**Survey quadcopter with hyperspectral imager**

**Who needs it**
- Mapping, farming and water agencies that chart crops and soil from spectra. Their crews change, and every aircraft delivered must pass the same acceptance flight.
- 3,000 aircraft a year.

**What it must record**
- Spectra from 400 to 1,000 nm, one ground line at a time, plus colour pictures of the same ground.
- From 100 m: a strip at least 60 m wide, and lines no coarser than 0.2 m.
- The imager stays level while the aircraft tilts 25° in roll or in pitch.
- Objectives are C-mount.

**Flight**
- Payload, with whatever steadies it, up to 2.7 kg.
- Take-off mass at most 10 kg.
- 20 minutes in the air with the imager running.
- If one battery fails, the aircraft still lands under control.
- It senses obstacles on all four sides, above and below.

**Size and handling**
- Takes off from a 1.5 m square pad, propellers included.
- Folds into a case of 600 x 600 x 500 mm inside.
- One person sets it up, changes batteries and removes the payload without tools.

**Environment and standards**
- Surveys are flown in dry weather, from -10 to 40 °C. A shower on the way home must not bring the aircraft down.
- Batteries charge on the agencies' 52.8 V field chargers and must pass UN 38.3 for transport.

**Who makes it**
- We assemble and test in house, with our own machine shop, printers and composites room. Outside firms supply castings, forgings, sheet metal, extrusions, mouldings, rubber, springs, electronics and optics.

# The design

**What the ground line asks of the aircraft**

I start at the ground. A 16 mm objective and a slit 11.3 mm long see 100 x 11.3 / 16 = 71 m from 100 m. A slit 25 microns wide gives lines of 100 m x 0.025 / 16 = 0.16 m. Two equal 35 mm lenses, with a prism-grating-prism between them, carry the slit to the sensor.

One degree of tilt moves the line 1.7 m at that height, about eleven lines, so a fixed imager is out. A geared gimbal with 0.3° of backlash would still wander three lines. I use direct-drive motors on roll and pitch, and let the aircraft itself hold heading.

**Four rotors on a 1.5 m pad**

The budget is 8.9 kg. My piece-by-piece estimate is nearer 9.5 kg before leads, so I size for that: 9.5 x 9.81 / 4 = 23 N a rotor. The propellers are 533 mm across, a disc of 0.223 m². The air goes down at √(23 / (2 x 1.2 x 0.223)) = 6.6 m/s, and at 70% efficiency each shaft takes about 220 W. At 3,000 rpm that is 0.7 N m. The motor gives 0.8 N m continuously and 1.6 at peak, or about 53 N of thrust on charged packs. Continuous margin is only 14%, and 9% at the full 10 kg, so long climbs must be gentle.

Six rotors would survive a dead motor, but two more arms at about half a kilogram each bring 9.5 kg to 10.5. Larger propellers would save power: the pad has room for 0.73 m. They would turn at about 1,600 rpm and ask 0.96 N m in hover, more than this motor holds. I stay with 533 mm. The sweep is 1.27 x 1.11 m, with about 45 mm between front and rear discs.

A 52.8 V charger suits twelve cells at 4.4 V. Two packs of 5.935 Ah at a mean 46 V hold 546 Wh. Motors and drivers at 80% take 1,100 W and electronics about 80 W, so four fifths of the charge lasts 22 minutes. One pack alone must give 26 A. That is above its 19 A continuous share but below its 40 A peak, so it may serve to land, not to go on surveying. How long it can last must be worked out.

**Arms that fold and stay stiff**

Full thrust bends the hinge joint by 53 N x 0.298 m = 16 N m. A latch that left this to the pivot would rattle as the pivot wore. Instead the pivot stands 10 mm off centre, the harness passes through a 12 mm bore, and a bayonet sleeve pulls the arm's flange against the fork's nose in a quarter turn. Fork and root are 7075, turned and milled; the sleeve is 6061. The tubes are carbon, 24 over 22 mm.

Hand tightening gives perhaps 400 N. A thin ring starts to open at that pull times half its radius, 400 x 0.0075 = 3 N m, well under the 7 N m of hover. Beyond that the sleeve stretches and carries the rest. But a joint that opens in hover can shake its sleeve loose and let the arm fold in flight. The sleeve needs a catch that keeps it closed. To stay shut at the full 16 N m the joint must be pulled together with 16 / 0.0075 = 2,130 N, so the sleeve also needs a hand lever, which may make the joint heavier. It must give 2,130 / 400 = 5.3 times the pull of a bare hand, and claws and sleeve must be sized for it. Still to be worked out are a lever that clears the body and the folded arms, and a catch that holds wherever within 15° the sleeve comes tight. Wear there must be tested.

The fold axes lean 14° in front and 20° behind, so the arms pass at different heights; the rear pair folds first. Disc springs give the pivots 0.9 N m of friction. On a level body an arm asks at most 0.5 x 9.81 x 0.32 x sin 20° = 0.54 N m, so it stays where it is left.

**A body that can be moulded**

At 3,000 a year I mould the shells. Frame and keel are PA6-GF30, split at the arms' level so that cores reach into the hollow stubs, then welded. Nose, deck and cover are ASA, which stands the sun; battery cases are flame-retardant PC-ABS. Walls run from about 1.5 to 2.7 mm and carry draft. Slanted screw holes are drilled afterwards in a jig.

Between the packs stands a die-cast A380 spine. It ties frame to deck, holds flight controller, radio and receiver, and spreads their heat. The battery lever turns on its rear face and draws both packs home on ramps.

Each leg plugs into an aluminium socket in a replaceable nylon bracket, and a threaded collar holds it. Two aluminium ties cross the keel between the brackets, so the legs' spreading pull never hangs on a thread in plastic.

**Keeping the imager level**

Beam, legs and band are milled 6061: their bearing seats are bored with the features that locate the motors. The imager's hood is bent from 1.5 mm sheet; its optics stand on a milled floor 3 mm thick.

I place optics and computer so that the centre of mass lies about 6 mm below the axes, an estimate still to be measured. Imager and band together weigh about 2 kg, so roll at 35° needs 2 x 9.81 x 0.006 x sin 35° = 0.07 N m. The motor gives 0.17 N m continuously and 0.25 at peak. Each axis runs in 6803 bearings. One is fixed and the others float, so heat does not load them. Padded pegs stop roll at 35° and pitch at 30°.

Four silicone dampers share 2.6 x 9.81 = 25.5 N, but the payload's centre lies up to 43 mm aft of their middle, and their rows are 27 mm apart. Each rear damper then pulls 25.5 / 4 + 25.5 x 43 / (2 x 27) = 27 N. Full thrust raises that to 27 x 53 / 23 = 62 N, which would overload a damper rated at 50. I use a harder grade rated at 80, though it may pass on more vibration. Its maker must confirm that rating in pull. Hard climbs, hard landings and blur in the ground lines must be tested. A wire cord backs them up. A dovetail with a thumb screw lets gimbal and imager slide off aft.

**Leads, heat and sensors**

Each arm carries two power leads, a signal lead and a coaxial lead, laid in waves that pay out as it folds. The motor driver sits in the arm's end on an aluminium plate, which takes its heat to the motor base in the propeller's wind. A flat lead feeds the imager through both hollow gimbal shafts. Stators, magnets, bearings, cells, cameras, optics, radio and computer are bought.

Twelve cameras and six rangers look six ways. The downward set sits behind the gimbal and looks 8° aft, past it.

**Building and servicing it**

Motors, arms, packs, spine, nose and gimbal are built as units. Keel is welded to frame, then nose, spine and deck go on. Arms are screwed in and plugged to the power board before the belly closes. Spine lid and deck cover close the body when all leads are in; legs, payload and packs follow. In the field a leg bracket, a propeller or the whole payload changes as one unit.

**Check against the brief**

- Strip: met by geometry, 71 m against 60. Lines: 0.16 m against 0.2 at a standstill; speed times exposure must stay under 0.04 m. Spectral range: to be tested. C-mount: met, 1 inch with 32 threads. Colour pictures: a lens that sees 39° across, to cover the strip, must still be chosen.
- Level at 25°: met on each axis alone, with 35° and 30°. Where large angles combine, the imager's upper corner would meet the beam, so the controller must still be set to limit them.
- Payload: 2.6 kg estimated against 2.7, to be weighed. It leaves no room for extras.
- Take-off mass: 8.9 kg budgeted, 9.5 kg before leads by my estimate. Leads, levers and catches share the last 0.5 kg. To be weighed.
- 20 minutes: 22 calculated before leads, 21 at 10 kg, less with cold packs; to be tested.
- One battery lost: within peak rating, for how long isn't known; to be tested.
- Obstacle sensing: all six sides have sensors; range and field of view to be tested.
- Pad: met, 1.27 x 1.11 m.
- Case: about 450 x 490 x 440 mm folded on my layout; to be tried with real blades.
- No tools: missed. Collars, battery lever and thumb screw work by hand, but a bare hand can't pull the arm joints tight enough. Whether one person can close them with a lever must still be tried.
- Temperature and shower: to be tested. Exposed boards still need a varnish, all but their contacts. The nose's roof slots are blind, but the imager's hood has open cooling slots on top, so rain can spoil the imager until they get a cover.
- 52.8 V chargers: missed. The voltage fits, but the packs have blade contacts of their own. The agencies must name their chargers' plug, so that an adapter lead can be chosen. UN 38.3: to be tested.
- Acceptance flight: its limits must be set, then every aircraft flown to them.

Two more points await the agencies' answer. A quadcopter cannot stay up on three rotors, and its fall could kill someone, so it must not be flown over people. If they can't keep to that, it needs a parachute. And the imager hangs 27 mm above the ground, so the aircraft needs its pad, and full pitch must not be tried while it stands. Landing elsewhere would take longer legs.

The model below has neither the arm joints' catch and lever, nor the chargers' adapter lead, nor a cover for the hood's slots. All four must be in before I release it.

design.py (build123d, millimetres) builds the pieces and their assembly, and ends with product, the parts list, where each made piece names the folder of its shop programs. Its other words: bodies: what moves as one, the first standing still; joins: how the copies of a body hold; joints: a tree, each at 0 in the pose drawn; stops: copies that meet at the end of a range; couples: gears, screws, belts and cables; followers: pushed along until they touch; cables: drawn only; order: each copy with the way it comes from, and how far; show: about six seconds of the product at work; limbs: a latch, tab or flap that bends as part of its piece; yearly: how many are made in a year; spec: the ratings, loads, sizes and flows of such a product; drives: what moves each axis; tools: tool points with their payload; balances: it walks, flies, swims or balances. Part 1 of 7:

FILE: design.py
"""Folding survey quadcopter with a hyperspectral imager in a two-axis gimbal. The nose points to -y, the aircraft's left to +x."""
import math
from functools import cache

from build123d import *


CUT = Mode.SUBTRACT
X, Y, Z = Vector(1, 0, 0), Vector(0, 1, 0), Vector(0, 0, 1)
SIDES = (1, -1)
PITCH = {2: 0.4, 2.5: 0.45, 3: 0.5, 4: 0.7}  # metric coarse threads
CLEAR = {2: 2.4, 2.2: 2.6, 2.5: 2.9, 2.9: 3.4, 3: 3.4, 4: 4.5}  # clearance holes
PILOT = {2.2: 1.8, 2.9: 2.4}  # for thread-forming screws in mouldings
DRAFT, DEEP_DRAFT, ROOT_R, RIB_FILLET = 1, 0.6, 1.2, 0.4  # of mouldings: on walls, on deep cores and in bores, and the radii in their inside corners and at their ribs' roots
TIGHT, JOURNAL_TIGHT = 0.02, 0.006  # interference of pressed pins, and of bearings on their shafts (k5)
SEAT_SLIDING, SEAT_BONDED = 0.01, 0.02  # play of a bearing's outer ring that floats (H7), and of one that is set in retaining compound
C_MOUNT, C_PITCH, C_FLANGE = 25.4, 25.4 / 32, 17.5  # C-mount: 1 in, 32 turns an inch
BUSH_D = 10  # flanged bushes, where leads pass through metal
PLUNGER_D, PLUNGER_L, PLUNGER_BALL, PLUNGER_STROKE = 4, 9, 2.5, 0.8  # ball plungers

# Arms. In an arm's own axes x runs out along the tube.
ARM_Z = 272
FRONT_ARM = dict(hinge=(91, -130), sweep=-29, reach=320, lean=-14, stow=20)  # lean of the fold axis and angle of the stowed blades
REAR_ARM = dict(hinge=(81, 132), sweep=33, reach=282, lean=20, stow=10)
ARMS = [("front right", FRONT_ARM, -1), ("front left", FRONT_ARM, 1), ("rear left", REAR_ARM, 1), ("rear right", REAR_ARM, -1)]
FOLD, CANT = 110, 3
TUBE_D, TUBE_BORE = 24, 22
STUB_END, STUB_ROOT, STUB_W, STUB_H, STUB_R = -13, -60, 36, 32, 7
SHANK_D, SHANK_END, SHANK_FLAT, HARNESS_BORE = 28, -40, 10, 12
STUB_HOLES, STUB_SEAT = [(-19, 5), (-27, -5), (-35, 5)], 14
STUB_WALL, STUB_WELL, STUB_BOSS, STUB_RIBS, STUB_RIB = 2.7, 6.4, 10, (-27, -38.5), 3  # a stub is hollow: its wall, its screws' wells and their bosses, and the ribs that the shank lies in
JOINT_D, PIVOT_Y, PIVOT_D, CHEEK_Z, BARREL_HALF = 30.5, 10, 5, 12.5, 5.5
KNUCKLE_D, KNUCKLE_END, KNUCKLE_H, KNUCKLE_R, KNUCKLE_SIDE = 42, 10.5, 28, 11, 13  # the knuckle is squared, and the pivot's barrel stands out of its flat side
JOINT_X, FORK_BACK, FORK_FLOOR, LUG_H, SLOT_PLAY = 22, -6.7, 2.5, 9, 0.3  # the fork's nose and the root's flange meet at JOINT_X
NOSE_BORE, CLAW_D, CLAW_X, CLAW_EDGES, RAMP_LEAD = 24, 35.6, (16.5, 21), (1.5, 6), 3  # two bayonet claws on the fork's nose, and the lead of the right-hand ramp on claws and lips
CATCH_X, CATCH_D, CATCH_L, CATCH_FOOT = 13.5, 2.5, 6, 10.5  # the pin that ends the sleeve's turn where it is free
PIVOT_WASHER, PIVOT_SPRING = 0.5, 2.5  # the nut sets the springs to 630 N across the lug, which give the fold 0.9 N m of friction
BOLT_HEAD, BOLT_FLAT, BOLT_STEP, BOLT_THREAD, BOLT_PLAY, NUT_ROOM = (11, 2), 4.5, 7, (-12.2, -19), 0.04, 5.6  # the head's flat keys the bolt to the fork
SPRING_WELL_D, SPRING_WELL_Z = 8.4, -10.3
ROOT_D, ROOT_END, SPIGOT_END = 28, 45, 69
# The sleeve is a bayonet: it slides over the fork's nose, and in a quarter turn its lips ride up the claws, so that its cone draws the root's flange against the nose's end.
SLEEVE_START, SLEEVE_END, SLEEVE_D, SLEEVE_RIBS, RIB_H, FLUTE_D = 11, 52, 39.5, 14, 0.35, 16
SLEEVE_LIP, LIP_GAP, SLEEVE_ROOM, SLEEVE_BORE = JOINT_D + 0.1, CLAW_D + 0.4, (36.4, 41.7), 24.6
SLEEVE_RING, RING_GROOVE = (23.5, 1.5), (26.5, 47, 49)  # an O-ring drags on the tube, so that the sleeve stays as it is set
SLEEVE_TURN, SLEEVE_SLIDE = 90, 12  # what frees the hinge
TAKE_UP = 15  # the sleeve is tight on its ramps this many degrees short of the pin, which leaves room for scatter and wear
HARNESS = {"plus": (2.3, 2.4, -2), "minus": (2.3, -2.4, -2), "bus": (1.6, -2.4, 2), "aerial": (1.13, 2.4, 2)}  # each lead's diameter, y and z
BUNG_L, FORK_BUNG_X, PLUG_BUNG_X, END_PLUG_L, END_PLUG_HEAD, END_PLUG_FLAT, END_PLUG_NECK = 8, -38, -11, 12, 5, 9.65, (2.2, 8.5)
GLUE_GROOVES, GLUE_GROOVE = (-8.2, -3.8), (2, 2.5)  # in the tube's plug: where they lie, width and depth

# Arm ends, about the point where the rotor's axis meets the tube's. Rows: z, inner end, outer end, half width.
POD_ROWS = [(-26, -27, 31.2, 18), (-23.5, -27.4, 31.1, 15.7), (-21, -28.4, 31, 14.8), (-17, -31, 30.9, 14.7), (0, -31.4, 30.5, 14.4), (8, -12, 30, 14.2), (14, -5, 29.5, 13.5), (19, -3, 29, 13)]
POD_BOTTOM, POD_FLOOR, POD_ROOF, POD_TOP, POD_GAP = -26, -23, 16, 19, 0.6
POD_ROOM, CAP_ROOM, CAP_ROOM_END, LIP_Y, LIP_START, LIP_T, LIP_H = 10.3, 10.7, -2.6, 11.3, 6, 1.3, 2  # the driver's room, and the lip that keeps rain out of its seam
CLAMP_D, CLAMP_END, LUG_X, LUG_Y, LUG_W = 31, -40, (-7, -24), 15.6, 9.2
ANTENNA_ROWS = [(POD_TOP, -4, 29, 13), (23, -3.9, 28.5, 12.8), (29.5, -1.2, 27.7, 12.3), (31, -0.5, 27.5, 11.1), (41, 2.5, 26, 10.4), (84, 3.1, 21.5, 7.6), (86, 4.1, 20.5, 6.6)]
STRIP_X, STRIP_W, STRIP_L, COAX_X, MAST_WALL, MAST_SCREW, MAST_BOSS = 13.5, 10, 58, 11, 1.6, (8.5, 7.8), 4.4
PUCK_X, PUCK_Z, PUCK_TOP, PUCK_D, PUCK_TOP_D = 20, 27, 65, 47, 39
LIGHT_X, LIGHT_Z, LIGHT_W, LIGHT_L, LIGHT_PITCH, LENS_T, LENS_CUP, LENS_ROOM = 28, -1, 12, 31, 23, 4, 7, (16, 9)
DRIVER_Z, DRIVER_T, DRIVER_HOLES, PHASE_X, PHASE_PITCH = -18.5, 1.2, [(-20.5, 0), (21.5, 0)], 15.3, 2.9
DRIVER_OUTLINE = [(-23.5, -9.3, 2), (22, -9.3), (24.5, -6.8), (24.5, 6.8), (22, 9.3), (-23.5, 9.3, 2)]
HEAT_BOSS, HEAT_FLANGE, PEDESTAL, HEAT_PAD = (-16, 20, -9.3, 9.3), 1.5, (-2.5, 6.5, -6.2, 6.2), 0.5  # the plate that takes the driver's heat to the motor's base

# Lift motors and propellers, in the same axes
MOTOR_D, BASE_RIM, BASE_BOTTOM, BASE_PILOT, BASE_TOP, BASE_VENTS = 68, -31, -34.5, 19, -25, 8
MOTOR_HOLES = [(x, y) for x in (-12, 12) for y in (-6.5, 6.5)]
B688, B6803 = (8, 10.6, 16, 5), (17, 19.9, 26, 5)  # bore, inner ring, outside, width
SEAT_688, BONDED_688, SEAT_6803, BONDED_6803 = (size[2] + play for size in (B688, B6803) for play in (SEAT_SLIDING, SEAT_BONDED))
WAVE_688, WAVE_6803 = (12.8, 15.6, 0.9), (21.4, 25.6, 1.4)  # the wave washers behind the floating rings: bore, outside, fitted height
STATOR_D, STATOR_BORE, STATOR_Z, STATOR_H, SLOTS, POLES, TUBE_END = 60, 20, -46.5, 9, 24, 28, -46.8
BELL_TOP, BELL_WEB, BELL_BOTTOM, MAGNET_D, MAGNET_Z = -35, -51, -53, 66, -47
FLANGE_D, FLANGE_TOP, SHAFT_TOP, CLIP_Z, MOTOR_SHAFT_BORE, PHASE_BORE = 22, -47.5, -22.9, -24.9, 4.5, 7
HUB_T, HUB_W, HUB_GAP, PLATE_T, HUB_SCREW_Y, BLADE_PIVOT, BLADE_PIN = 6, 19, 6.5, 2.5, 8, 24.5, 5
HUB_NECK, HUB_NECK_D, HUB_MIDDLE, HUB_WINDOW = 1.5, 22.6, 23, (6, 14.5, 7.5)  # a window on each side of the post: from, to, half width
PIN_HEAD_D, PIN_HEAD_T, PIN_L, BLADE_BUSH, BLADE_WASHER = 7, 0.8, 17, 8, 0.5
EYE_D, BLADE_SWING = 20, 110
PEG_R, PEG_D, PEG_L, PEG_TRACK = 6.9, 2, 2, 2.4  # the hub's peg runs in a track in the blade's eye
EYE_T = HUB_GAP - 2 * BLADE_WASHER
HUB_TOP = BELL_BOTTOM - HUB_NECK
PLATE_Z = HUB_TOP - HUB_T - HUB_GAP
BLADE_Z = PLATE_Z + HUB_GAP / 2
# Blade stations from its pivot: x, leading edge, trailing edge, pitch angle, thickness, and on the shank the height of its blunt edges
BLADE_ROWS = [(12, 10, -10.5, 0, EYE_T, EYE_T), (22, 10, -15.5, 6, 5.4, 3.4), (36, 12.5, -28, 15, 5.2, 1.3), (55, 14.5, -35, 19, 4.6), (80, 14.5, -34, 19, 4.1), (110, 13, -29, 16, 3.7),
              (140, 11.5, -24, 14, 3.2), (170, 9.5, -19.5, 12, 2.7), (200, 7.5, -15.5, 10, 2.2), (225, 5, -13, 9, 1.8), (236, 1.5, -12.5, 9, 1.5), (242, -5, -12, 9, 1.2)]
PROP_POSES = [(10, (106, -82)), (-64, (90, -90)), (130, (90, -90)), (-39, (79, -108))]  # hub's heading, and each blade's fold

# Legs. In a leg's own axes z runs up the strut from the middle of the skid.
SKID_X, SKID_Z, SKID_D, SKID_L, LEG_SPLAY, STRUT_D = 194, 12.5, 18, 314, 26.5, 20
STRUT_FOOT, STRUT_TOP, SOCKET_MOUTH, BOSS_FOOT, SOCKET_TOP, KEY_Z, KEY_D = 12, 251, 254, 266, 292, 285, 3
COLLAR_THREAD, COLLAR_PITCH, SOCKET_D, PLUG_D = 28, 1.5, 24, 18
# A leg's bracket is screwed to the frame's side. Its upper edge pushes on the frame's piers and ribs, and its lower screws pull on two ties that cross the keel.
BOSS_D, BRACKET_W, BRACKET_Z, BRACKET_SCREW_Y, BRACKET_SCREWS = 34, 55, (253, 287), 22, ((66, 281), (72, 259))  # x and z of the upper and the lower heads
BRACKET_POCKET = (14.6, 25.4, 276, 292)  # in the leg's y and z
NICHE, NICHE_PLAY, TIE_L, TIE_AF, TIE_THREAD, TIE_WASHER = [(49, 285.5), (49, 264), (55, 252)], 0.3, 90, 7, 15, (4.3, 9, 0.8)
TIE_FOOT = BRACKET_SCREWS[1][1] - TIE_AF / 2

# Body, in the aircraft's axes
BELLY_Z, FRAME_TOP, SHELF_Z, FRAME_WALL, SHELL = 252, 288, 291, 2.5, 2
NOSE_Y, NOSE_REAR, TAIL_Y, BODY_X = -125, -69, 122, 62
HATCH, DRAIN_Y = (46, -90, 100), -106  # half width, front, rear
RIB, SHELF_RIBS = 1.8, (-50, -10, 10, 36, 76)  # under the shelf
# Frame and keel meet at the arms' level. The keel's tongues locate them, and the frame's front wall reaches down round the mount's inserts
TONGUE_T, TONGUE_H, TONGUES, FRONT_TAB = 1.2, 2, [(-78, -30), (30, 88)], (22, 266)
# Nose rows: z, half width and y of the front face, half width and y where the sides begin
NOSE_ROWS = [(FRAME_TOP, 36, NOSE_Y, BODY_X, -90), (345, 36, NOSE_Y, 63.5, -90), (378, 37, -125.5, 65.5, -91), (398, 37, -125.5, 66.5, -92)]
CEILING_ROWS = [(402.8, 37, -125.5, 66.5, -92), (406.3, 35, -121.5, 62.7, -90.7), (408.5, 27, -101, 47, -85)]  # the room under the roof
VENT_PAD, PORT_FLOOR, SLOT_FLOOR, SOCKET_FLOOR = (29, -73.3, 405), 405.6, 406.7, 408  # ports and slots have floors, so that no rain gets in: half width, rear end and underside of their pad
NOSE_CORNER, ROOF_Z, ROOF_DROP, ROOF_EDGE = 12, 411, (2.5, 2), 7  # the roof falls this far to the brow and to the sides
APRON_T, APRON_Z = 2.2, 255  # the nose's face runs down between the front stubs, and the frame stands this far back behind it
EYE_X, EYE_Y, EYE_Z, PILOT_CAM, FRONT_RANGER = 51, -121.5, 385.5, (-11, -134), (19.5, -135)
STUDS, STUD_ROWS = [(41, -121, 324.5), (68, -99, 383)], [(0, 4, 4), (16.5, 4.5, 4.5), (21, -2, 1.5)]  # an upper stud's sections: how far back, how far out, and half height
# The rooms behind the front sensors: depth behind the face, length, width and corner
EYE_ROOM, RANGER_ROOM = [(4, 13.5, 13.5, 0.4), (19.5, 24, 23, 9), (40, 25, 24, 9.5)], [(4, 24.5, 12.5, 0.4), (13, 33, 21, 9)]
SADDLE_X, SADDLE_ROOM, PILOT_D, PILOT_ROOM = 7.7, [(3.7, 8, 7, 2), (12.5, 29, 15, 5)], 26, (6, 35)
MOUNDS = [*[(s * EYE_X, EYE_Y, EYE_Z, 9.5, 0, 0.3, 11) for s in SIDES], (*PILOT_CAM, EYE_Z, 15.5, 0, 0.25, 10), (*FRONT_RANGER, EYE_Z, 8, 6, 0.35, 10),
          *[(s * STUDS[0][0], STUDS[0][1] + 1, STUDS[0][2], 4.5, 0, 0.35, 5) for s in SIDES]]
FAN_Y, FAN_S, FAN_T, FAN_PITCH, LEAD_HOLE = -96, 40, 10, 32, (29, -90.5)
NOSE_FEET, BULKHEAD_SCREWS, NOSE_BOSS = ((41, -78), (24.5, -116)), ((56.5, 294), (59.5, 368)), 5.6
BULKHEAD_T, LOUVRE_SIZE, LOUVRES = 3, (13, 3.4), [(s * 51.5, 302 + 6 * k) for s in SIDES for k in range(10)]
# The seam round each cheek, in y and z; it goes round the lower stud
CHEEK = [(-119.5, FRAME_TOP + 2.5, 3), (-119.5, 314.5, 1.5), (-105, 316, 7), (-105, 333.5, 7), (-119.5, 335, 1.5), (-119.5, 359, 3), (-89, 370, 6), (-74, 370, 3), (-74, FRAME_TOP + 2.5, 3)]
ROOF_SOCKETS = [(55, -92), (36, -107)]
CHIN_AT, CHIN_TILT, CHIN_W = (106, 241), 8, 74  # the downward sensors lie behind the gimbal and look a little aft
DECK_Z, DECK_TOP, COVER_TOP, DECK_X, DECK_REAR, SENSOR_Z = 384, 406, 411, 69, 114, 396
SIDE_EYES, SIDE_RANGER, BEACON_Y = (-59, 54), -3, 18
DECK_WALL, COVER_ROOM = 2.5, [(DECK_TOP, 3.3), (DECK_TOP + 1, 5), (COVER_TOP - SHELL, 14.2)]  # heights and insets of the cover's hollow
FLAP_AT, FLAP_SIZE, FLAP_T, WELL_D, WELL_DEPTH = (44.5, 3), (19, 40), 1.5, 14, 4  # the well under each flap takes a USB-C plug's 12.35 x 6.5 grip
TETHER_W, TETHER_ROOT, TETHER_STUD, STUD_D = 8, -22, -27, 3  # each flap hangs on a strap, whose stud is pulled through the cover
SPINE_X, SPINE_LID, SPINE_FLOOR, SPINE_Y, SPINE_PORTS, PORT_D = -14, 13, -12.5, (-66, 106), (-25, 55), 14
SPINE_WALL, SPINE_REAR, SPINE_RIB, LOCK_PAD, CAST_DRAFT = 2, 3, 4.6, 5.2, 2  # of the die casting, at its rim
SPINE_SCREWS, LID_ROWS, MODULE_PAD = (-60, 20, 100), (SHELF_Z + 4.5, DECK_Z - 12), 0.5  # a key reaches the lid's screws between the packs' rails
# Cased modules: y and z on the spine's floor, and size
MODULES = {"radio": ((60, 362), (58, 30, 8)), "receiver": ((60, 332), (58, 24, 7)), "inertial": ((79, 307), (24, 18, 12))}
CAMERA_HUB_AT, CAMERA_HUB_SIZE, COMPASS_AT, COMPASS_SIZE, MODULE_EDGE, MODULE_THREAD = (25, 15), (40, 30, 6), (-25, 60), (24, 18, 6), 6, 5.2
FLIGHT_AT, FLIGHT_SIZE, FLIGHT_HOLES = (-8.5, -14, 337), (72, 54), (64, 46)
POWER_AT, POWER_SIZE, POWER_HOLES = (0, -9, 277), (72, 110), (62, 54)
PACK_Z, PACK_H, PACK_IN, PACK_OUT, PACK_FRONT, PACK_REAR, PACK_NOSE, RAIL_X = 335.5, 89, 16, 73, -30, 112, -64, 30
RAIL_Y, RAIL_W, RAIL_POINT, GROOVE_MOUTH = (-26, 96), 3, 10, (4.4, 12)  # pointed rails and flared grooves lead a pack in from 4 mm aside
PACK_WALL, PACK_END_WALL, PACK_R, GROOVE_DEPTH = 1.8, 1.5, 0.8, 1.8
PACK_LID, PLUG_FLANGE, PLUG_SCREW, HEADER_SCREW, CONTACT_PITCH = 1.2, (23, 6, 1.5), 19.5, 8.5, 11  # the lid is sheet, to bear the cells' swelling
CELLS_X, CELLS_Z, FOAM_T, PACK_VENT = (21.8, 71), 40.7, 4.3, (-20.5, 32)  # the foam gives 3.5 mm as the pouches swell
LOCK_Y, LEVER_L, LEVER_T, WING_T, WING_WALL, LEVER_HUB, LOCK_PEG, LOCK_TURN = 112.3, 64, 5.3, 7.5, 3.2, 4.2, 8, 90
WING_RAMP, WING_LEAD, LOCK_CLICK_R, DIMPLE = (5.5, 14), -12, 9.5, 1.15  # the ramp that draws the packs home, and a ball's dimples for locked and open

# Payload mount and gimbal
MOUNT_W, MOUNT_T, MOUNT_FOOT, MOUNT_TOP, MOUNT_PITCH, PLATE = 42, 7, 241, 279, 30, 4
LEDGE, LEDGE_THREAD, HANGER = (9, 8), 5, (25.5, -94)  # height and depth of the bracket's ledge that the damper plate hangs under, and the keel's bosses that carry its rear
COUPLING_Y, COUPLING_L, COUPLING_W, COUPLING_TOP = -98, 42, 42, 234
DAMPER_D, DAMPER_H, DAMPER_THREAD = 10, 10, 5  # the dampers stand in wells in the coupling block
DAMPERS = [(s * 14, COUPLING_Y + t * 13.5) for t in (-1, 1) for s in SIDES]
CORD_X, CORD_Y, CORD_Z, CORD_D, CORD_HOLE, CORD_STOP_L = 25.5, -102, 229.5, 1.5, 4.5, 3  # the safety cord
SHOE_W, SHOE_H, SHOE_LIP, DOVETAIL, DOVETAIL_PLAY = 21, 6, (3, 2), 60, (0.05, 0.2)  # the quick release's dovetail, and its play at the flanks and the roof
THUMB_TIP, THUMB_L, THUMB_TURNS = 8.5, 14, 5
BEAM_TOP, BEAM_T, BEAM_W, BEAM_KNEES, ELBOW_Z, SHOULDER_GAP = 216, 9, 34, (-151, 38), 184, 0.2
TENON_W, TENON_T, TENON_L, BEAM_ROOM = 26, 5, 16, (12, -72, 30, 2.5)  # the beam's ends lie in mortises inside the legs; half width, ends and roof of its hollow
JUNCTION_T, JUNCTION_Z, JUNCTION_WAYS, JUNCTION_END, BEAM_WAY_D = 7, 208, (-49, -67, -85), 8.4, 6  # a screw lies JUNCTION_END beyond each outer socket
JUNCTION_SIDE = [(-36, 214, 2), (-97, 214, 2), (-97, 206, 1.5), (-92, 206), (-68, 193.5, 4), (-41, 193.5, 3), (-36, 197, 2)]  # in y and z
JUNCTION_ROOM, JUNCTION_SLEEVE = [(-37.7, 205.8, 1), (-87, 205.8), (-67.6, 195.2, 2), (-41.7, 195.2, 2), (-37.7, 198, 1)], 11.2
DAMPER_PLATE_Z, SHOE_TOP = MOUNT_FOOT - PLATE, BEAM_TOP + SHOE_H
AXIS_Y, AXIS_Z, ROLL, NOD = -55, 106, 35, 30
YOKE_REACH, YOKE_T, YOKE_FLAT, YOKE_X, YOKE_TAB, BAND_H, BAR_HALF = 123, 6, 51, 74.5, 76, 30, 99
# A gimbal drive, along its own z from the face that it turns
CUP_D, CUP_START, CUP_FLOOR, CUP_END, SEAT_FLOOR, SEAT_FACE, CAP_D, CAP_END = 58, 0.5, 5.3, 18, 23.6, 26.5, 54, 35.5
SHAFT_START, SHAFT_BORE, FIRST_BEARING, SECOND_BEARING, STACK_Z, CUP_PCD, SHAFT_PCD, CAP_PCD = -2.5, 7, 1.3, 19.2, 9.7, 54, 13, 42
CUP_BORE, CUP_LIP, CUP_HEADS, SHAFT_PILOT = 50.06, 1.2, 3.6, 8.5  # the cup's lip is centred on the end plate, and the shaft's pilot in the imager's side
SPRING_SEAT, ROTOR_LEAD, IDLER_FLOAT = SECOND_BEARING + B6803[3] + WAVE_6803[2], 1, 0.7  # the cup's bearing alone locates an axis: the two others float
STOP_R, STOP_PAD, STOP_ARC, STOP_TOP, STOP_ANGLES = 19.5, 6.3, 7.4, 4, (90, 270)  # a padded peg runs in an arc in the cup's face: one arc for roll, one for pitch
ENCODER_MAGNET, ENCODER_R = (10, 20, 4), 14.3  # 120 mT radial and 44 mT tangential at the sensor
LEG_T, CONTROL_Y, CONTROL_SIZE, TRAY_T, TRAY_EAR = 14, -59, (30, 72), 3, (4, 8)  # the controller lies on the beam's left side
BAR_T = SEAT_FACE - CUP_END

# Imager, about the middle of its case
CASE_Z, CASE_L, CASE_H, CASE_X, CASE_WALL, CASE_CORNER, PANEL_T, EDGE_X = 100, 172, 142, 52.5, 1.5, 7, 1.5, (48, 56)
FLOOR_T, KEEL_X, KEEL_H = 3, (4.5, 7), 14  # a thick floor under the optics and a keel beside them keep their first mode above 200 Hz
CASE_BEND, CASE_LEDGE, CASE_GAP, FLOOR_END, CASE_TIE_D = 1.5, 8, (0.1, 0.3), 77.5, 4  # the bent hood laps the floor's ends and stops this far short of their sides and ledges
FRONT_SCREWS = [(-42, -36), (17.5, -50)]
CASE_SCREWS = [(a * 80, b * 65) for a in SIDES for b in SIDES]
# Optics, computer and fans lie so that the imager balances on both axes.
OPTIC_X, OPTIC_Y, COLOUR_AT, BENCH_W, BENCH_H, BENCH_PITCH, BENCH_GAP = -18, -50, (-16, 53), 34, 94.5, 27, 20
OBJECTIVE_SEAT, MIRROR_Z, BARREL_START, BARREL_D, BARREL_L = 49.5, 77.5, 12, 28, 67  # from the bench's foot and axis
STAY_Y, STAY_T, STAY_LEG = 64, 5, 6  # the barrel's second support, from the bench's axis
LENS_D, LENS_L, BACK_FOCUS, SPACER_L, GRATING_L, WINDOW = 20, 17, 24, 3, 24, (44, 19, 1)
FOCUS_D, FOCUS_START, FOCUS_TRAVEL, FOCUS_SCREW_Z, FOCUS_PLAY = 36, 58, 1.5, 62.5, 0.06  # the ring that the camera is focused and turned by
COMPUTER_AT, COMPUTER_HOLES, STANDOFF, CHIP_AT, INTAKE_AT = (20, 39), (92, 50), 8.5, (-18, 9), (25, 35)
SIDE_PLUGS = [(44, 32), (19, 32), (4, 42)]
CASE_FLOOR = FLOOR_T - CASE_H / 2
# The slit lies in the objective's image and at the collimator's focus, and the sensor at the second lens's.
SLIT_Z = OBJECTIVE_SEAT + C_FLANGE
COLLIMATOR_Z = BACK_FOCUS - BARREL_START - (MIRROR_Z - SLIT_Z)
GRATING_Z = COLLIMATOR_Z + LENS_L + SPACER_L
LENS_SEAT = GRATING_Z + GRATING_L + SPACER_L + LENS_L
CAMERA_FACE = LENS_SEAT + BACK_FOCUS - C_FLANGE


# Features
def outline(points):
    """A sketch through (u, v) corners; (u, v, r) rounds that corner."""
    with BuildSketch() as sketch:
        Polygon(*[p[:2] for p in points], align=None)
        for u, v, r in (p for p in points if len(p) > 2 and p[2]):
            fillet(sketch.vertices().sort_by_distance((u, v, 0))[0], r)
    return sketch.sketch


def oblong(u0, u1, v0, v1, r=0):
    return [(u0, v0, r), (u1, v0, r), (u1, v1, r), (u0, v1, r)]


def octagon(length, width, corner, r=0):
    u, v = length / 2, width / 2
    return both_sides([(u - corner, -v, r), (u, corner - v, r), (u, v - corner, r), (u - corner, v, r)])


def both_sides(half):
    return [*half, *[(-p[0], *p[1:]) for p in reversed(half)]]


def corners(length, width):
    return [(a * length / 2, b * width / 2) for a in SIDES for b in SIDES]


def polar(r, degrees):
    return r * math.cos(math.radians(degrees)), r * math.sin(math.radians(degrees))


def prism(points, start, end, plane=Plane.XY, mode=Mode.ADD):
    return extrude(plane.offset(start) * outline(points), amount=end - start, dir=plane.z_dir, mode=mode)


def block(x0, x1, y0, y1, z0, z1, r=0, mode=Mode.ADD):
    return prism(oblong(min(x0, x1), max(x0, x1), min(y0, y1), max(y0, y1), r), z0, z1, mode=mode)


def spun(profile, plane=Plane.XY, mode=Mode.ADD):
    """Revolves (radius, height) corners about the plane's normal."""
    return revolve(plane * (Plane.XZ * outline(profile)), Axis(plane.origin, plane.z_dir), mode=mode)


def lofted(sections, mode=Mode.ADD):
    """A solid through (z, corners) sections."""
    return loft([Plane.XY.offset(z) * outline(points) for z, points in sections], ruled=True, mode=mode)


def slope(depth, angle=DRAFT):
    return abs(depth) * math.tan(math.radians(angle))


def tapered(shape, start, end, plane=Plane.XY, mode=Mode.ADD, angle=DRAFT, r=0):
    """A drafted prism. It has its corners or its sketch at start, and narrows by the angle toward end, where r rounds its edge."""
    root, way = plane.offset(start), plane.z_dir * math.copysign(1, end - start)
    with BuildPart() as body:
        extrude(root * (outline(shape) if isinstance(shape, list) else shape), amount=abs(end - start), dir=way)
        draft([f for f in body.faces() if abs(f.normal_at().dot(way)) < 0.01], Plane(root.origin, z_dir=way), angle)
        if r:
            fillet(body.faces().sort_by(Axis(root.origin, way))[-1].edges(), r)
    return add(body.part, mode=mode)


def rib(a, b, tip, root, mode=Mode.ADD, thick=RIB, angle=DEEP_DRAFT):
    """An upright rib from a to b in plan, which thickens from its tip's height to its root's."""
    run = Vector(*b) - Vector(*a)
    tapered(oblong(0, run.length, -thick / 2, thick / 2), tip, root, Plane(a, x_dir=run), mode, -angle)


def level(edges, z):
    """The edges that lie at this height."""
    return edges.filter_by(lambda edge: all(abs((edge @ u).Z - z) < 0.001 for u in (0, 0.5, 1)))


def seat(at, up=Z, across=None):
    """The place of a screw's head or a sensor's face, which looks toward up."""
    return Plane(at, x_dir=across, z_dir=up).location


def rounds(seats, d, start, end, mode=Mode.ADD):
    """A cylinder at each seat, from start to end below it."""
    with Locations(*[s * Pos(0, 0, -(start + end) / 2) for s in seats]):
        Cylinder(d / 2, end - start, mode=mode)


def holes(seats, d, start, end):
    rounds(seats, d, start, end, CUT)


def cones(seats, d, start, end, mode=Mode.ADD, angle=DRAFT):
    """A drafted boss or bore at each seat: d across at start below it, and wider by the angle toward end."""
    for place in seats:
        spun([(0, -start), (d / 2, -start), (d / 2 + slope(end - start, angle), -end), (0, -end)], Plane(place), mode)


def pilots(seats, d, start, end, mode=CUT):
    """Moulded holes for thread-forming screws of this size. They have their size half way down."""
    cones(seats, PILOT[d] - slope(end - start, DEEP_DRAFT), end, start, mode, DEEP_DRAFT)


def tapped(seats, d, start, end):
    """Blind threads, drilled two pitches deeper."""
    holes(seats, d, start, end)
    holes(seats, d - PITCH[d], start, end + 2 * PITCH[d])


def at_z(points, z, up=Z):
    return [seat((x, y, z), up) for x, y in points]


def each(frames, places):
    return [frame * place for frame in frames for place in places]


def within(place, seats):
    """Seats as the piece at that place sees them."""
    return [place.inverse() * s for s in seats]


def module_seats(size, wall=0):
    """Two screws come through the wall that a module lies on."""
    return at_z([(s * (size[0] / 2 - MODULE_EDGE), 0) for s in SIDES], -wall, -Z)


AXIAL = [Location((0, 0, 0), (180, 0, 0))]  # for rounds and holes that are measured up the z axis
ALONG_X = [seat((0, 0, 0), -X)]

# Where the screws sit
STUB_SEATS = [seat((x, y, s * STUB_SEAT), s * Z) for s in SIDES for x, y in STUB_HOLES]
CLAMP_SEATS = at_z([(x, s * LUG_Y) for x in LUG_X for s in SIDES], 5)
MOTOR_SEATS = at_z(MOTOR_HOLES, POD_FLOOR)
DRIVER_SEATS = at_z(DRIVER_HOLES, DRIVER_Z + DRIVER_T)
MAST_SEATS = at_z([(MAST_SCREW[0], s * MAST_SCREW[1]) for s in SIDES], POD_ROOF, -Z)
STRIP = Pos(STRIP_X + 0.5, 0, POD_TOP) * Rot(0, -DEEP_DRAFT, 0) * seat((0, 0, STRIP_L / 2), -X, Z)  # it leans with the ribs that it lies on
LIGHT = seat((LIGHT_X, 0, LIGHT_Z), X, Z)
LIGHT_SEATS = at_z([(s * LIGHT_PITCH / 2, 0) for s in SIDES], 3)
HUB_SEATS = at_z([(0, s * HUB_SCREW_Y) for s in SIDES], PLATE_Z - PLATE_T, -Z)
BELLY_SEATS = at_z([(s * 49.5, y) for s in SIDES for y in (-66, -38, 28, 84)], BELLY_Z - SHELL, -Z)
SIDE_SEATS, STRAP_SEATS = ([seat((x, s * BRACKET_SCREW_Y, z), X) for s in SIDES] for x, z in BRACKET_SCREWS)
NOSE_SEATS = at_z([(s * x, y) for s in SIDES for x, y in NOSE_FEET], FRAME_TOP - FRAME_WALL, -Z)
FAN_SEATS = at_z([(s * FAN_PITCH / 2, FAN_Y + s * FAN_PITCH / 2) for s in SIDES], FRAME_TOP + FAN_T)
SPINE_FEET = at_z([(-4, y) for y in SPINE_SCREWS], FRAME_TOP - FRAME_WALL, -Z)
PORT_SEATS, DRAIN = at_z([(0, y) for y in SPINE_PORTS], SHELF_Z), seat((0, DRAIN_Y, BELLY_Z), -Z)
SPINE_HEADS = at_z([(-4, y) for y in SPINE_SCREWS], DECK_Z + 4)
LID_SEATS = [seat((-SPINE_X, y, z), X) for y in SPINE_SCREWS for z in LID_ROWS]
MODULE_AT = {name: seat((SPINE_FLOOR + MODULE_PAD, *at), X, Y) for name, (at, _) in MODULES.items()}
CAMERA_HUB = seat((*CAMERA_HUB_AT, DECK_Z + SHELL), Z, Y)
COMPASS = seat((*COMPASS_AT, DECK_Z + SHELL), Z, Y)
MODULE_SEATS = [MODULE_AT[name] * s for name, (_, size) in MODULES.items() for s in module_seats(size, SPINE_FLOOR + MODULE_PAD - SPINE_X)]
DECK_MODULE_SEATS = [place * s for place, size in ((CAMERA_HUB, CAMERA_HUB_SIZE), (COMPASS, COMPASS_SIZE)) for s in module_seats(size, SHELL)]
FLIGHT = seat(FLIGHT_AT, X, Y)
FLIGHT_SEATS = [FLIGHT * s for s in at_z(corners(*FLIGHT_HOLES), 1.6)]
POWER = seat(POWER_AT, -Z, X)
POWER_SEATS = [POWER * s for s in at_z(corners(*POWER_HOLES), 1.6)]
BULKHEAD_SEATS = [seat((s * x, NOSE_REAR, z), Y) for s in SIDES for x, z in BULKHEAD_SCREWS]
PROCESSOR = seat((0, -78, 338), -Y, X)
PROCESSOR_SEATS = [PROCESSOR * s for s in at_z(corners(30, 56), 1.6)]
STUD_SEATS = [seat((s * x, y, z), -Y) for s in SIDES for x, y, z in STUDS]
ROOF_SEATS = at_z([(s * x, y) for x, y in ROOF_SOCKETS for s in SIDES], SOCKET_FLOOR)
DECK_PORTS, DECK_MOUTH = at_z([(0, y) for y in SPINE_PORTS], DECK_Z, -Z), seat((0, NOSE_REAR, SENSOR_Z), -Y)
TIE_SEATS = at_z([(s * 30, -62) for s in SIDES], DECK_Z + SHELL)
COVER_SEATS = at_z([(s * x, y) for s in SIDES for x, y in ((62, -42), (62, 30), (56, 98))], DECK_TOP + 1.5)
LOCK = seat((0, LOCK_Y, PACK_Z), Y, X)
LOCK_SEATS = at_z([(-7, 20), (7, 20), (0, -20)], -3)
LOCK_CLICK = Pos(0, -LOCK_CLICK_R, -0.2)
PLUNGER_ROOM = LOCK * Pos(0, -LOCK_CLICK_R, SPINE_Y[1] - LOCK_Y)
SPINE_MOUTH = [seat((0, SPINE_Y[0], PACK_Z), -Y)]
FLAPS = at_z([(s * FLAP_AT[0], FLAP_AT[1]) for s in SIDES], COVER_TOP)
MOUNT_SEATS = [seat((s * MOUNT_PITCH / 2, NOSE_Y - MOUNT_T + 3, ARM_Z), -Y) for s in SIDES]
BRACKET_SEATS = at_z([(s * (MOUNT_W / 2 - 4), NOSE_Y + 2) for s in SIDES], DAMPER_PLATE_Z, -Z)
HANGER_SEATS = at_z([(s * HANGER[0], HANGER[1]) for s in SIDES], DAMPER_PLATE_Z, -Z)
SHOE_SEATS = at_z([(s * 4, COUPLING_Y + t * 15) for s in SIDES for t in SIDES], SHOE_TOP - 3.2)
THUMB = seat((-THUMB_TIP - THUMB_L, COUPLING_Y, BEAM_TOP + 3.7), -X)
BEAM_MIDDLE = BEAM_TOP - BEAM_T / 2
CONTROL = Pos((BEAM_W + CONTROL_SIZE[0]) / 2 + 2, CONTROL_Y, BEAM_TOP - 7.8)
CONTROL_SEATS = at_z([(s * 10.5, s * 24) for s in SIDES], 7)
TRAY_SEATS = [seat((BEAM_W / 2 + TRAY_EAR[0], CONTROL_Y + s * (CONTROL_SIZE[1] / 2 + 6.5), BEAM_MIDDLE), X) for s in SIDES]
JUNCTION_PORTS = [seat((-BEAM_W / 2 - JUNCTION_T, y, JUNCTION_Z), -X, Y) for y in JUNCTION_WAYS]
JUNCTION_SEATS = [seat((2.5 - BEAM_W / 2 - JUNCTION_T, y, BEAM_MIDDLE - 1), -X) for y in (JUNCTION_WAYS[0] + JUNCTION_END, JUNCTION_WAYS[2] - JUNCTION_END)]
CUP_SEATS = at_z([polar(CUP_PCD / 2, 45 + 90 * k) for k in range(4)], CUP_HEADS, -Z)
SHAFT_SEATS = at_z([polar(SHAFT_PCD / 2, 45 + 90 * k) for k in range(4)], SHAFT_START - PANEL_T, -Z)
CAP_SEATS = at_z([polar(CAP_PCD / 2, a) for a in (120, 240)], CAP_END - 2)
BAR_SEATS = at_z([(a * (YOKE_TAB + 7), b * 8) for a in SIDES for b in SIDES], SEAT_FACE - 3.5)
LAP_X = ELBOW_Z - TENON_L / 2 - AXIS_Z
EDGE_SEATS = at_z(CASE_SCREWS, EDGE_X[1])
BENCH_SEATS = at_z(corners(BENCH_PITCH, BENCH_PITCH), -FLOOR_T, -Z)
STAY_SEATS = at_z([(s * BENCH_PITCH / 2, STAY_Y) for s in SIDES], -FLOOR_T, -Z)
COLOUR_SEATS = at_z([(s * 12, s * 12) for s in SIDES], -FLOOR_T, -Z)

FOCUS_SEATS = [seat((*polar(FOCUS_D / 2, a), FOCUS_SCREW_Z), Vector(*polar(1, a))) for a in (180, 270)]
PACK_BOARD, PACK_BOARD_OUTLINE = seat((PACK_IN + 21.4, -38, 0), -X, Y), oblong(-13, 21, -26, 26, 2)
GAUGE = seat(((66 + PACK_OUT) / 2, (PACK_FRONT - 15) / 2, 0), Vector(15, 66 - PACK_OUT, 0), Z)
VENT = seat((PACK_IN + 1.5, *PACK_VENT), X, Y)
PACK_PLUG = seat((RAIL_X, PACK_NOSE, 0), Y, Z)
PLUG_SEATS, HEADER_SEATS = at_z([(s * PLUG_SCREW, 0) for s in SIDES], 0, -Z), at_z([(0, s * HEADER_SCREW) for s in SIDES], 2)
PACK_BOARD_SEATS = at_z([(0, s * 22) for s in SIDES], 1.6)


def lap_seats(face):
    """The screws go in from the arch's inside."""
    return at_z([(LAP_X, s * 8) for s in SIDES], face - LEG_T, -Z)


# The frames that the pieces stand in
def heading(k):
    _, arm, side = ARMS[k]
    return arm["sweep"] if side > 0 else 180 - arm["sweep"]


def hand(k):
    """1 where the arm folds anticlockwise and its rotor turns clockwise, seen from above."""
    return 1 if k % 2 else -1


ARM = [Pos(side * arm["hinge"][0], arm["hinge"][1], ARM_Z) * Rot(0, 0, heading(k)) for k, (_, arm, side) in enumerate(ARMS)]
HINGE = [ARM[k] * Rot(90 - hand(k) * (90 - arm["lean"]), 0, 0) for k, (_, arm, _) in enumerate(ARMS)]
POD = [ARM[k] * Pos(arm["reach"], 0, 0) * Rot(-hand(k) * CANT, 0, 0) for k, (_, arm, _) in enumerate(ARMS)]
ROTOR = [POD[k] * Rot(0, 0, PROP_POSES[k][0] - heading(k)) for k in range(4)]
BLADE = [[ROTOR[k] * Rot(0, 0, 180 * n) * Pos(BLADE_PIVOT, 0, BLADE_Z) * Rot(0, 0, fold) for n, fold in enumerate(PROP_POSES[k][1])] for k in range(4)]
FLANK = [Rot(0, 0, turn) for turn in (0, 180)]
LEG = [flank * Pos(SKID_X, 0, SKID_Z) * Rot(0, -LEG_SPLAY, 0) for flank in FLANK]
PACK = [Pos(0, 0, PACK_Z) * Rot(0, turn, 0) for turn in (0, 180)]
ROLL_DRIVE = seat((0, AXIS_Y - YOKE_REACH, AXIS_Z), -Y, Z)
ROLL_IDLER = seat((0, AXIS_Y + YOKE_REACH, AXIS_Z), Y, Z)
NOD_DRIVE = seat((YOKE_X - CUP_END, AXIS_Y, AXIS_Z), X, -Y)
NOD_IDLER = seat((CUP_END - YOKE_X, AXIS_Y, AXIS_Z), -X, -Y)
STOP_SEATS = [drive * Pos(*polar(STOP_R, angle), STOP_TOP) for drive, angle in zip((ROLL_DRIVE, NOD_DRIVE), STOP_ANGLES)]
DRIVES = [ROLL_DRIVE, NOD_DRIVE]
YOKE = [Pos(0, AXIS_Y, AXIS_Z) * Rot(0, 0, turn) for turn in (0, 180)]
CASE = Pos(0, AXIS_Y, CASE_Z)
CASE_SIDE = [seat((0, 0, 0), s * X, s * Y) for s in SIDES]  # z looks out of the left and the right side, y is up
BENCH = Pos(OPTIC_X, OPTIC_Y, CASE_FLOOR)
BARREL = BENCH * seat((0, BARREL_START, MIRROR_Z), Y, X)
COLOUR = Pos(*COLOUR_AT, CASE_FLOOR)
COMPUTER = seat((STANDOFF - CASE_X, *COMPUTER_AT), X, Y)
SUPPLY = seat((CASE_X - STANDOFF, 43, 6), -X, Y)
STORAGE, STORAGE_HOLES = seat((CASE_X - STANDOFF, 20, 52), -X, Y), [(-44, 0), (44, 0)]
SUPPLY_SIZE, SUPPLY_HOLES = (60, 36), [(-26, 0), (26, 0)]
NOSE_EYES = [seat((s * EYE_X, EYE_Y, EYE_Z), -Y, X) for s in SIDES]
DECK_EYES = [*[seat((s * (DECK_X - 0.5), y, SENSOR_Z), s * X, Y) for s in SIDES for y in SIDE_EYES], *[seat((s * 34, DECK_REAR, SENSOR_Z), Y, X) for s in SIDES]]
TOP_EYES = [seat((s * 34, 88, COVER_TOP), Z, X) for s in SIDES]
CHIN = Pos(0, *CHIN_AT) * Rot(CHIN_TILT, 0, 0)
BELLY_EYES = [CHIN * seat((s * 28, 0, 0), -Z, X) for s in SIDES]
NOSE_RANGER = seat((*FRONT_RANGER, EYE_Z), -Y, Z)
DECK_RANGERS = [*[seat((s * (DECK_X - 0.5), SIDE_RANGER, SENSOR_Z), s * X, Y) for s in SIDES], seat((0, DECK_REAR, SENSOR_Z), Y, X)]
TOP_RANGER, BELLY_RANGER = seat((0, 88, COVER_TOP), Z, X), CHIN * seat((0, 0, 0), -Z, X)
TOP_LAMPS = [seat((0, y, COVER_TOP), Z, X) for y in (BEACON_Y, 58)]
BELLY_LAMPS = [seat((s * 24, 54, BELLY_Z - SHELL - 2), -Z, X) for s in SIDES]
PILOT_EYE = seat((*PILOT_CAM, EYE_Z), -Y, X)
PAYLOAD_PORTS = [seat((s * 37, -74, BELLY_Z - SHELL), -Z, X) for s in SIDES]  # supply and data
HEADERS = [seat((s * RAIL_X, NOSE_REAR, PACK_Z), Y, Z) for s in SIDES]
EJECTORS = [p * seat((RAIL_X, NOSE_REAR, 26), Y, X) for p in PACK]
SENSOR_NECK, EYE_BARREL, RANGER_BARREL, RANGER_PITCH, LAMP_D = 4, 11, 9, 12, 12


def barrels(eyes=(), rangers=(), lamps=()):
    """The place and the size of the bore for each sensor's barrel."""
    twins = each(rangers, [Pos(s * RANGER_PITCH / 2, 0, 0) for s in SIDES])
    return [(place, d + 0.3) for places, d in ((eyes, EYE_BARREL), (twins, RANGER_BARREL), (lamps, LAMP_D)) for place in places]


def sensor_bores(eyes=(), rangers=(), lamps=(), start=0, end=SENSOR_NECK, angle=DRAFT):
    for place, d in barrels(eyes, rangers, lamps):
        cones([place], d, start, end, CUT, angle)


def sensor_pads(eyes=(), rangers=(), lamps=()):
    for places, (length, width) in ((eyes, (16, 16)), (rangers, (27, 15)), (lamps, (18, 18))):
        for place in places:
            prism(oblong(-length / 2, length / 2, -width / 2, width / 2, 2), -SENSOR_NECK, -0.2 * (abs(Plane(place).z_dir.Z + 1) > 0.1), Plane(place))


# Body
def rails(root, tip, r):
    (front, rear), half = RAIL_Y, RAIL_W / 2
    plan = both_sides([(half, front, 0.5), (half, rear - RAIL_POINT, 5), (0.5, rear, 0.4)])
    for s in SIDES:
        tapered(plan, root, tip, Plane(Pos(s * RAIL_X, 0, 0)), angle=DEEP_DRAFT)
    fillet(level(edges(), root).filter_by(lambda edge: abs(abs(edge.center().X) - RAIL_X) < RAIL_W and front - 1 < edge.center().Y < rear + 1), r)


def frame_plan(inset, front):
    return both_sides([(36 - inset / 2, NOSE_Y + front, 12), (BODY_X - inset, -90 + inset / 3, 14), (BODY_X - inset, 102 - inset / 2, 8), (40 - inset / 2, TAIL_Y - inset, 8)])


def shelf_plan(inset, front):
    return both_sides([(BODY_X - inset, NOSE_REAR + front), (BODY_X - inset, 100 - inset / 2), (39 - inset / 2, TAIL_Y - 1 - inset)])


def across(place):
    """The plane square to an arm."""
    return Plane(place * Plane.YZ.location)


def stub_section(inset=0):
    w, h = STUB_W / 2 - inset, STUB_H / 2 - inset
    return both_sides([(w - slope(h), -h, STUB_R - inset), (w, 0), (w - slope(h), h, STUB_R - inset)])


def stub_screws(up):
    """Each screw that comes from above (1) or from below (-1): its arm, its seat, and the outline that its head sweeps on its slanted way in."""
    for k, (arm, hinge) in enumerate(zip(ARM, HINGE)):
        for place in each([hinge], STUB_SEATS):
            at, along = (arm.inverse() * place).position, Plane(arm.inverse() * place).z_dir
            if along.Z * up > 0:
                skin = ARM_Z - BELLY_Z - 1 if k > 1 and up < 0 and at.X < STUB_RIBS[0] - 1 else STUB_H / 2  # a rear stub's last screw passes the keel's edge
                ys = sorted((at.Y, at.Y + (skin - abs(at.Z)) * along.Y / abs(along.Z)))
                yield arm, place, lambda d: oblong(at.X - d / 2, at.X + d / 2, ys[0] - d / 2, ys[1] + d / 2, d / 2 - 0.1)


@cache
def stub_wells(up):
    with BuildPart() as wells:
        for arm, place, swept in stub_screws(up):
            with BuildPart():
                tapered(swept(STUB_WELL), up * 8, up * (STUB_H / 2 + 5), Plane(arm), angle=-DRAFT)
                split(bisect_by=Plane(place))
    return wells.part


def stub_socket(hinge, mode=Mode.ADD):
    with BuildSketch(across(hinge).offset(SHANK_END - 2)) as shank:
        Circle(SHANK_D / 2 + 0.1)
        Rectangle(SHANK_D + 1, 2 * SHANK_FLAT + 0.2, mode=Mode.INTERSECT)
    extrude(shank.sketch, amount=STUB_END - SHANK_END + 5, mode=mode)


def stub_rooms(up):
    """Hollows the stubs' upper or lower halves, and leaves a boss under each screw and ribs round the shank."""
    end = up * (STUB_H / 2 + 6)
    with BuildPart() as rooms:
        for arm in ARM:
            prism(stub_section(STUB_WALL), STUB_ROOT, STUB_END - FRAME_WALL - 1, across(arm))
            for x in (*STUB_RIBS, STUB_END - FRAME_WALL):
                tapered(oblong(x - STUB_RIB / 2, x + STUB_RIB / 2, -STUB_W, STUB_W), 0, end, Plane(arm), CUT, -DRAFT)
        for arm, _, swept in stub_screws(up):
            tapered(swept(STUB_BOSS), up * 5.5, end, Plane(arm), CUT, -DRAFT)
    add(rooms.part, mode=CUT)
    for hinge in HINGE:
        stub_socket(hinge, CUT)
    add(stub_wells(up), mode=CUT)


@cache
def side_room():
    """The niche of the left leg's bracket, and the holes of its screws."""
    (top_x, _), (low_x, _), half = *BRACKET_SCREWS, BOSS_D / 2 + NICHE_PLAY
    with BuildPart() as room:
        tapered(oblong(-half, half, BELLY_Z - 3, NICHE[0][1] + NICHE_PLAY, ROOT_R), BODY_X + 1, NICHE[0][0] - NICHE_PLAY, Plane.YZ, angle=DEEP_DRAFT)
        prism([(x - NICHE_PLAY, z) for x, z in NICHE[1:]] + [(NICHE[2][0], BELLY_Z - 4), (0, BELLY_Z - 4)], -BOSS_D, BOSS_D, Plane.XZ, CUT)
        rounds(SIDE_SEATS, 5, top_x - BODY_X - 1, top_x - BODY_X + 9)
        cones(STRAP_SEATS, CLEAR[4], low_x - TIE_L / 2 + 0.5, low_x - BODY_X - 1, angle=DEEP_DRAFT)
    return room.part


def shelf_bays():
    """The room under the shelf, between its ribs."""
    roof, ceiling = FRAME_TOP - FRAME_WALL, SHELF_Z - FRAME_WALL
    with BuildPart(mode=Mode.PRIVATE) as bays:
        block(-BODY_X, BODY_X, NOSE_REAR, TAIL_Y, ARM_Z, ceiling)
        with BuildPart(mode=CUT):
            for y in SHELF_RIBS:
                block(-BODY_X, BODY_X, y - RIB / 2, y + RIB / 2, roof, SHELF_Z)
            for s in SIDES:
                block(s * (SPINE_LID - RIB), s * SPINE_LID, NOSE_REAR, TAIL_Y, roof, SHELF_Z)
        fillet(level(bays.edges(Select.NEW), ceiling), FRAME_WALL / 4)
        with BuildPart(mode=Mode.INTERSECT) as vault:
            lofted([(roof - ROOT_R, shelf_plan(FRAME_WALL + 1.2, FRAME_WALL)), (ceiling, shelf_plan(7.5, FRAME_WALL + 1))])
            fillet(level(vault.edges(), ceiling), ROOT_R)
    return bays.part


@cache
def frame_room(up):
    """The inside of the frame (1) or the keel (-1), round the legs' niches and piers and the rear stubs' roots."""
    (top_z, tie_z), end = (z for _, z in BRACKET_SCREWS), SHELF_Z if up > 0 else BELLY_Z
    with BuildPart() as side:  # each leg's screws pass a pier on each side of its niche
        tapered(oblong(NICHE[0][0] - FRAME_WALL, BODY_X, -BRACKET_SCREW_Y, BRACKET_SCREW_Y), ARM_Z, end, angle=-DEEP_DRAFT)
        for y in (-BRACKET_SCREW_Y, BRACKET_SCREW_Y):
            tapered(oblong(TIE_L / 2 + slope(ARM_Z - TIE_FOOT, DEEP_DRAFT), BODY_X, y - 4.4, y + 4.4), ARM_Z, end, angle=-DEEP_DRAFT)
            tapered(oblong(TIE_L / 2 + 2, BODY_X - FRAME_WALL - 0.2, y - 2.4, y + 2.4), ARM_Z, top_z - 4.5 if up > 0 else tie_z + 4.3, mode=CUT)
            if up > 0:
                tapered(oblong(TIE_L / 2 + 2.1, BODY_X - 10.2, y - 2.3, y + 2.3), ARM_Z, end, mode=CUT)
    with BuildPart() as room:
        tapered(frame_plan(FRAME_WALL, FRAME_WALL + APRON_T), ARM_Z, FRAME_TOP - FRAME_WALL if up > 0 else BELLY_Z + FRAME_WALL, r=ROOT_R)
        if up > 0:
            add(shelf_bays())
        add([flank * side.part for flank in FLANK], mode=CUT)
        for arm in ARM[2:]:
            tapered(oblong(STUB_RIBS[1] - STUB_RIB / 2 + 0.1, STUB_END, 0.3 - STUB_W / 2, STUB_W / 2 - 0.3), 0, end - ARM_Z, Plane(arm), CUT, -DRAFT)
    return room.part


@cache
def frame_body():
    """Frame and keel as one solid. It is drafted both ways from the arms' level."""
    rows = [(BELLY_Z, 4, 4), (BELLY_Z + 1.5, 1.5, APRON_T + 0.6), *[(z, slope(z - ARM_Z), APRON_T + slope(z - ARM_Z)) for z in (BELLY_Z + 5, ARM_Z, FRAME_TOP)]]
    with BuildPart() as body:
        lofted([(z, frame_plan(inset, front)) for z, inset, front in rows])
        lofted([(FRAME_TOP, shelf_plan(0.5, 0.3)), (SHELF_Z, shelf_plan(6, 0.4))])
        for arm in ARM:
            with BuildPart():
                prism(stub_section(), STUB_ROOT, STUB_END, across(arm))
                prism([(STUB_ROOT, -STUB_H), *[(STUB_END - slope(z, DEEP_DRAFT), z) for z in (-STUB_H, 0, STUB_H)], (STUB_ROOT, STUB_H)], -STUB_W, STUB_W, Plane(arm * Plane.XZ.location), Mode.INTERSECT)
        prism(oblong(-BRACKET_W / 2, BRACKET_W / 2, *BRACKET_Z, 5), -BODY_X, BODY_X, Plane.YZ)  # flat seats for the legs' brackets
        add([flank * side_room() for flank in FLANK], mode=CUT)
    return body.part


def front_tab(play, mode):
    half, low = FRONT_TAB
    prism(both_sides([(half + play, low), (half + 1 + play, ARM_Z)]), -NOSE_Y - APRON_T - FRAME_WALL - 3 * play, -NOSE_Y - APRON_T + 2 * play, Plane.XZ, mode)


def tongues(play, mode):
    """Their tips are bevelled, to lead them in. The weld's shear step, which melts away, is not drawn."""
    inner, outer, top = BODY_X - FRAME_WALL - 3 * play, BODY_X - FRAME_WALL + TONGUE_T + play, ARM_Z + TONGUE_H + 2 * play
    tip = [(outer, top), (inner, top)] if play else [(outer, top - TONGUE_T / 2), (inner + TONGUE_T / 2, top), (inner, top - TONGUE_T / 2)]
    for s in SIDES:
        for y0, y1 in TONGUES:
            prism([(s * x, z) for x, z in ((inner, ARM_Z), (outer, ARM_Z), *tip)], -y1 - play, play - y0, Plane.XZ, mode)
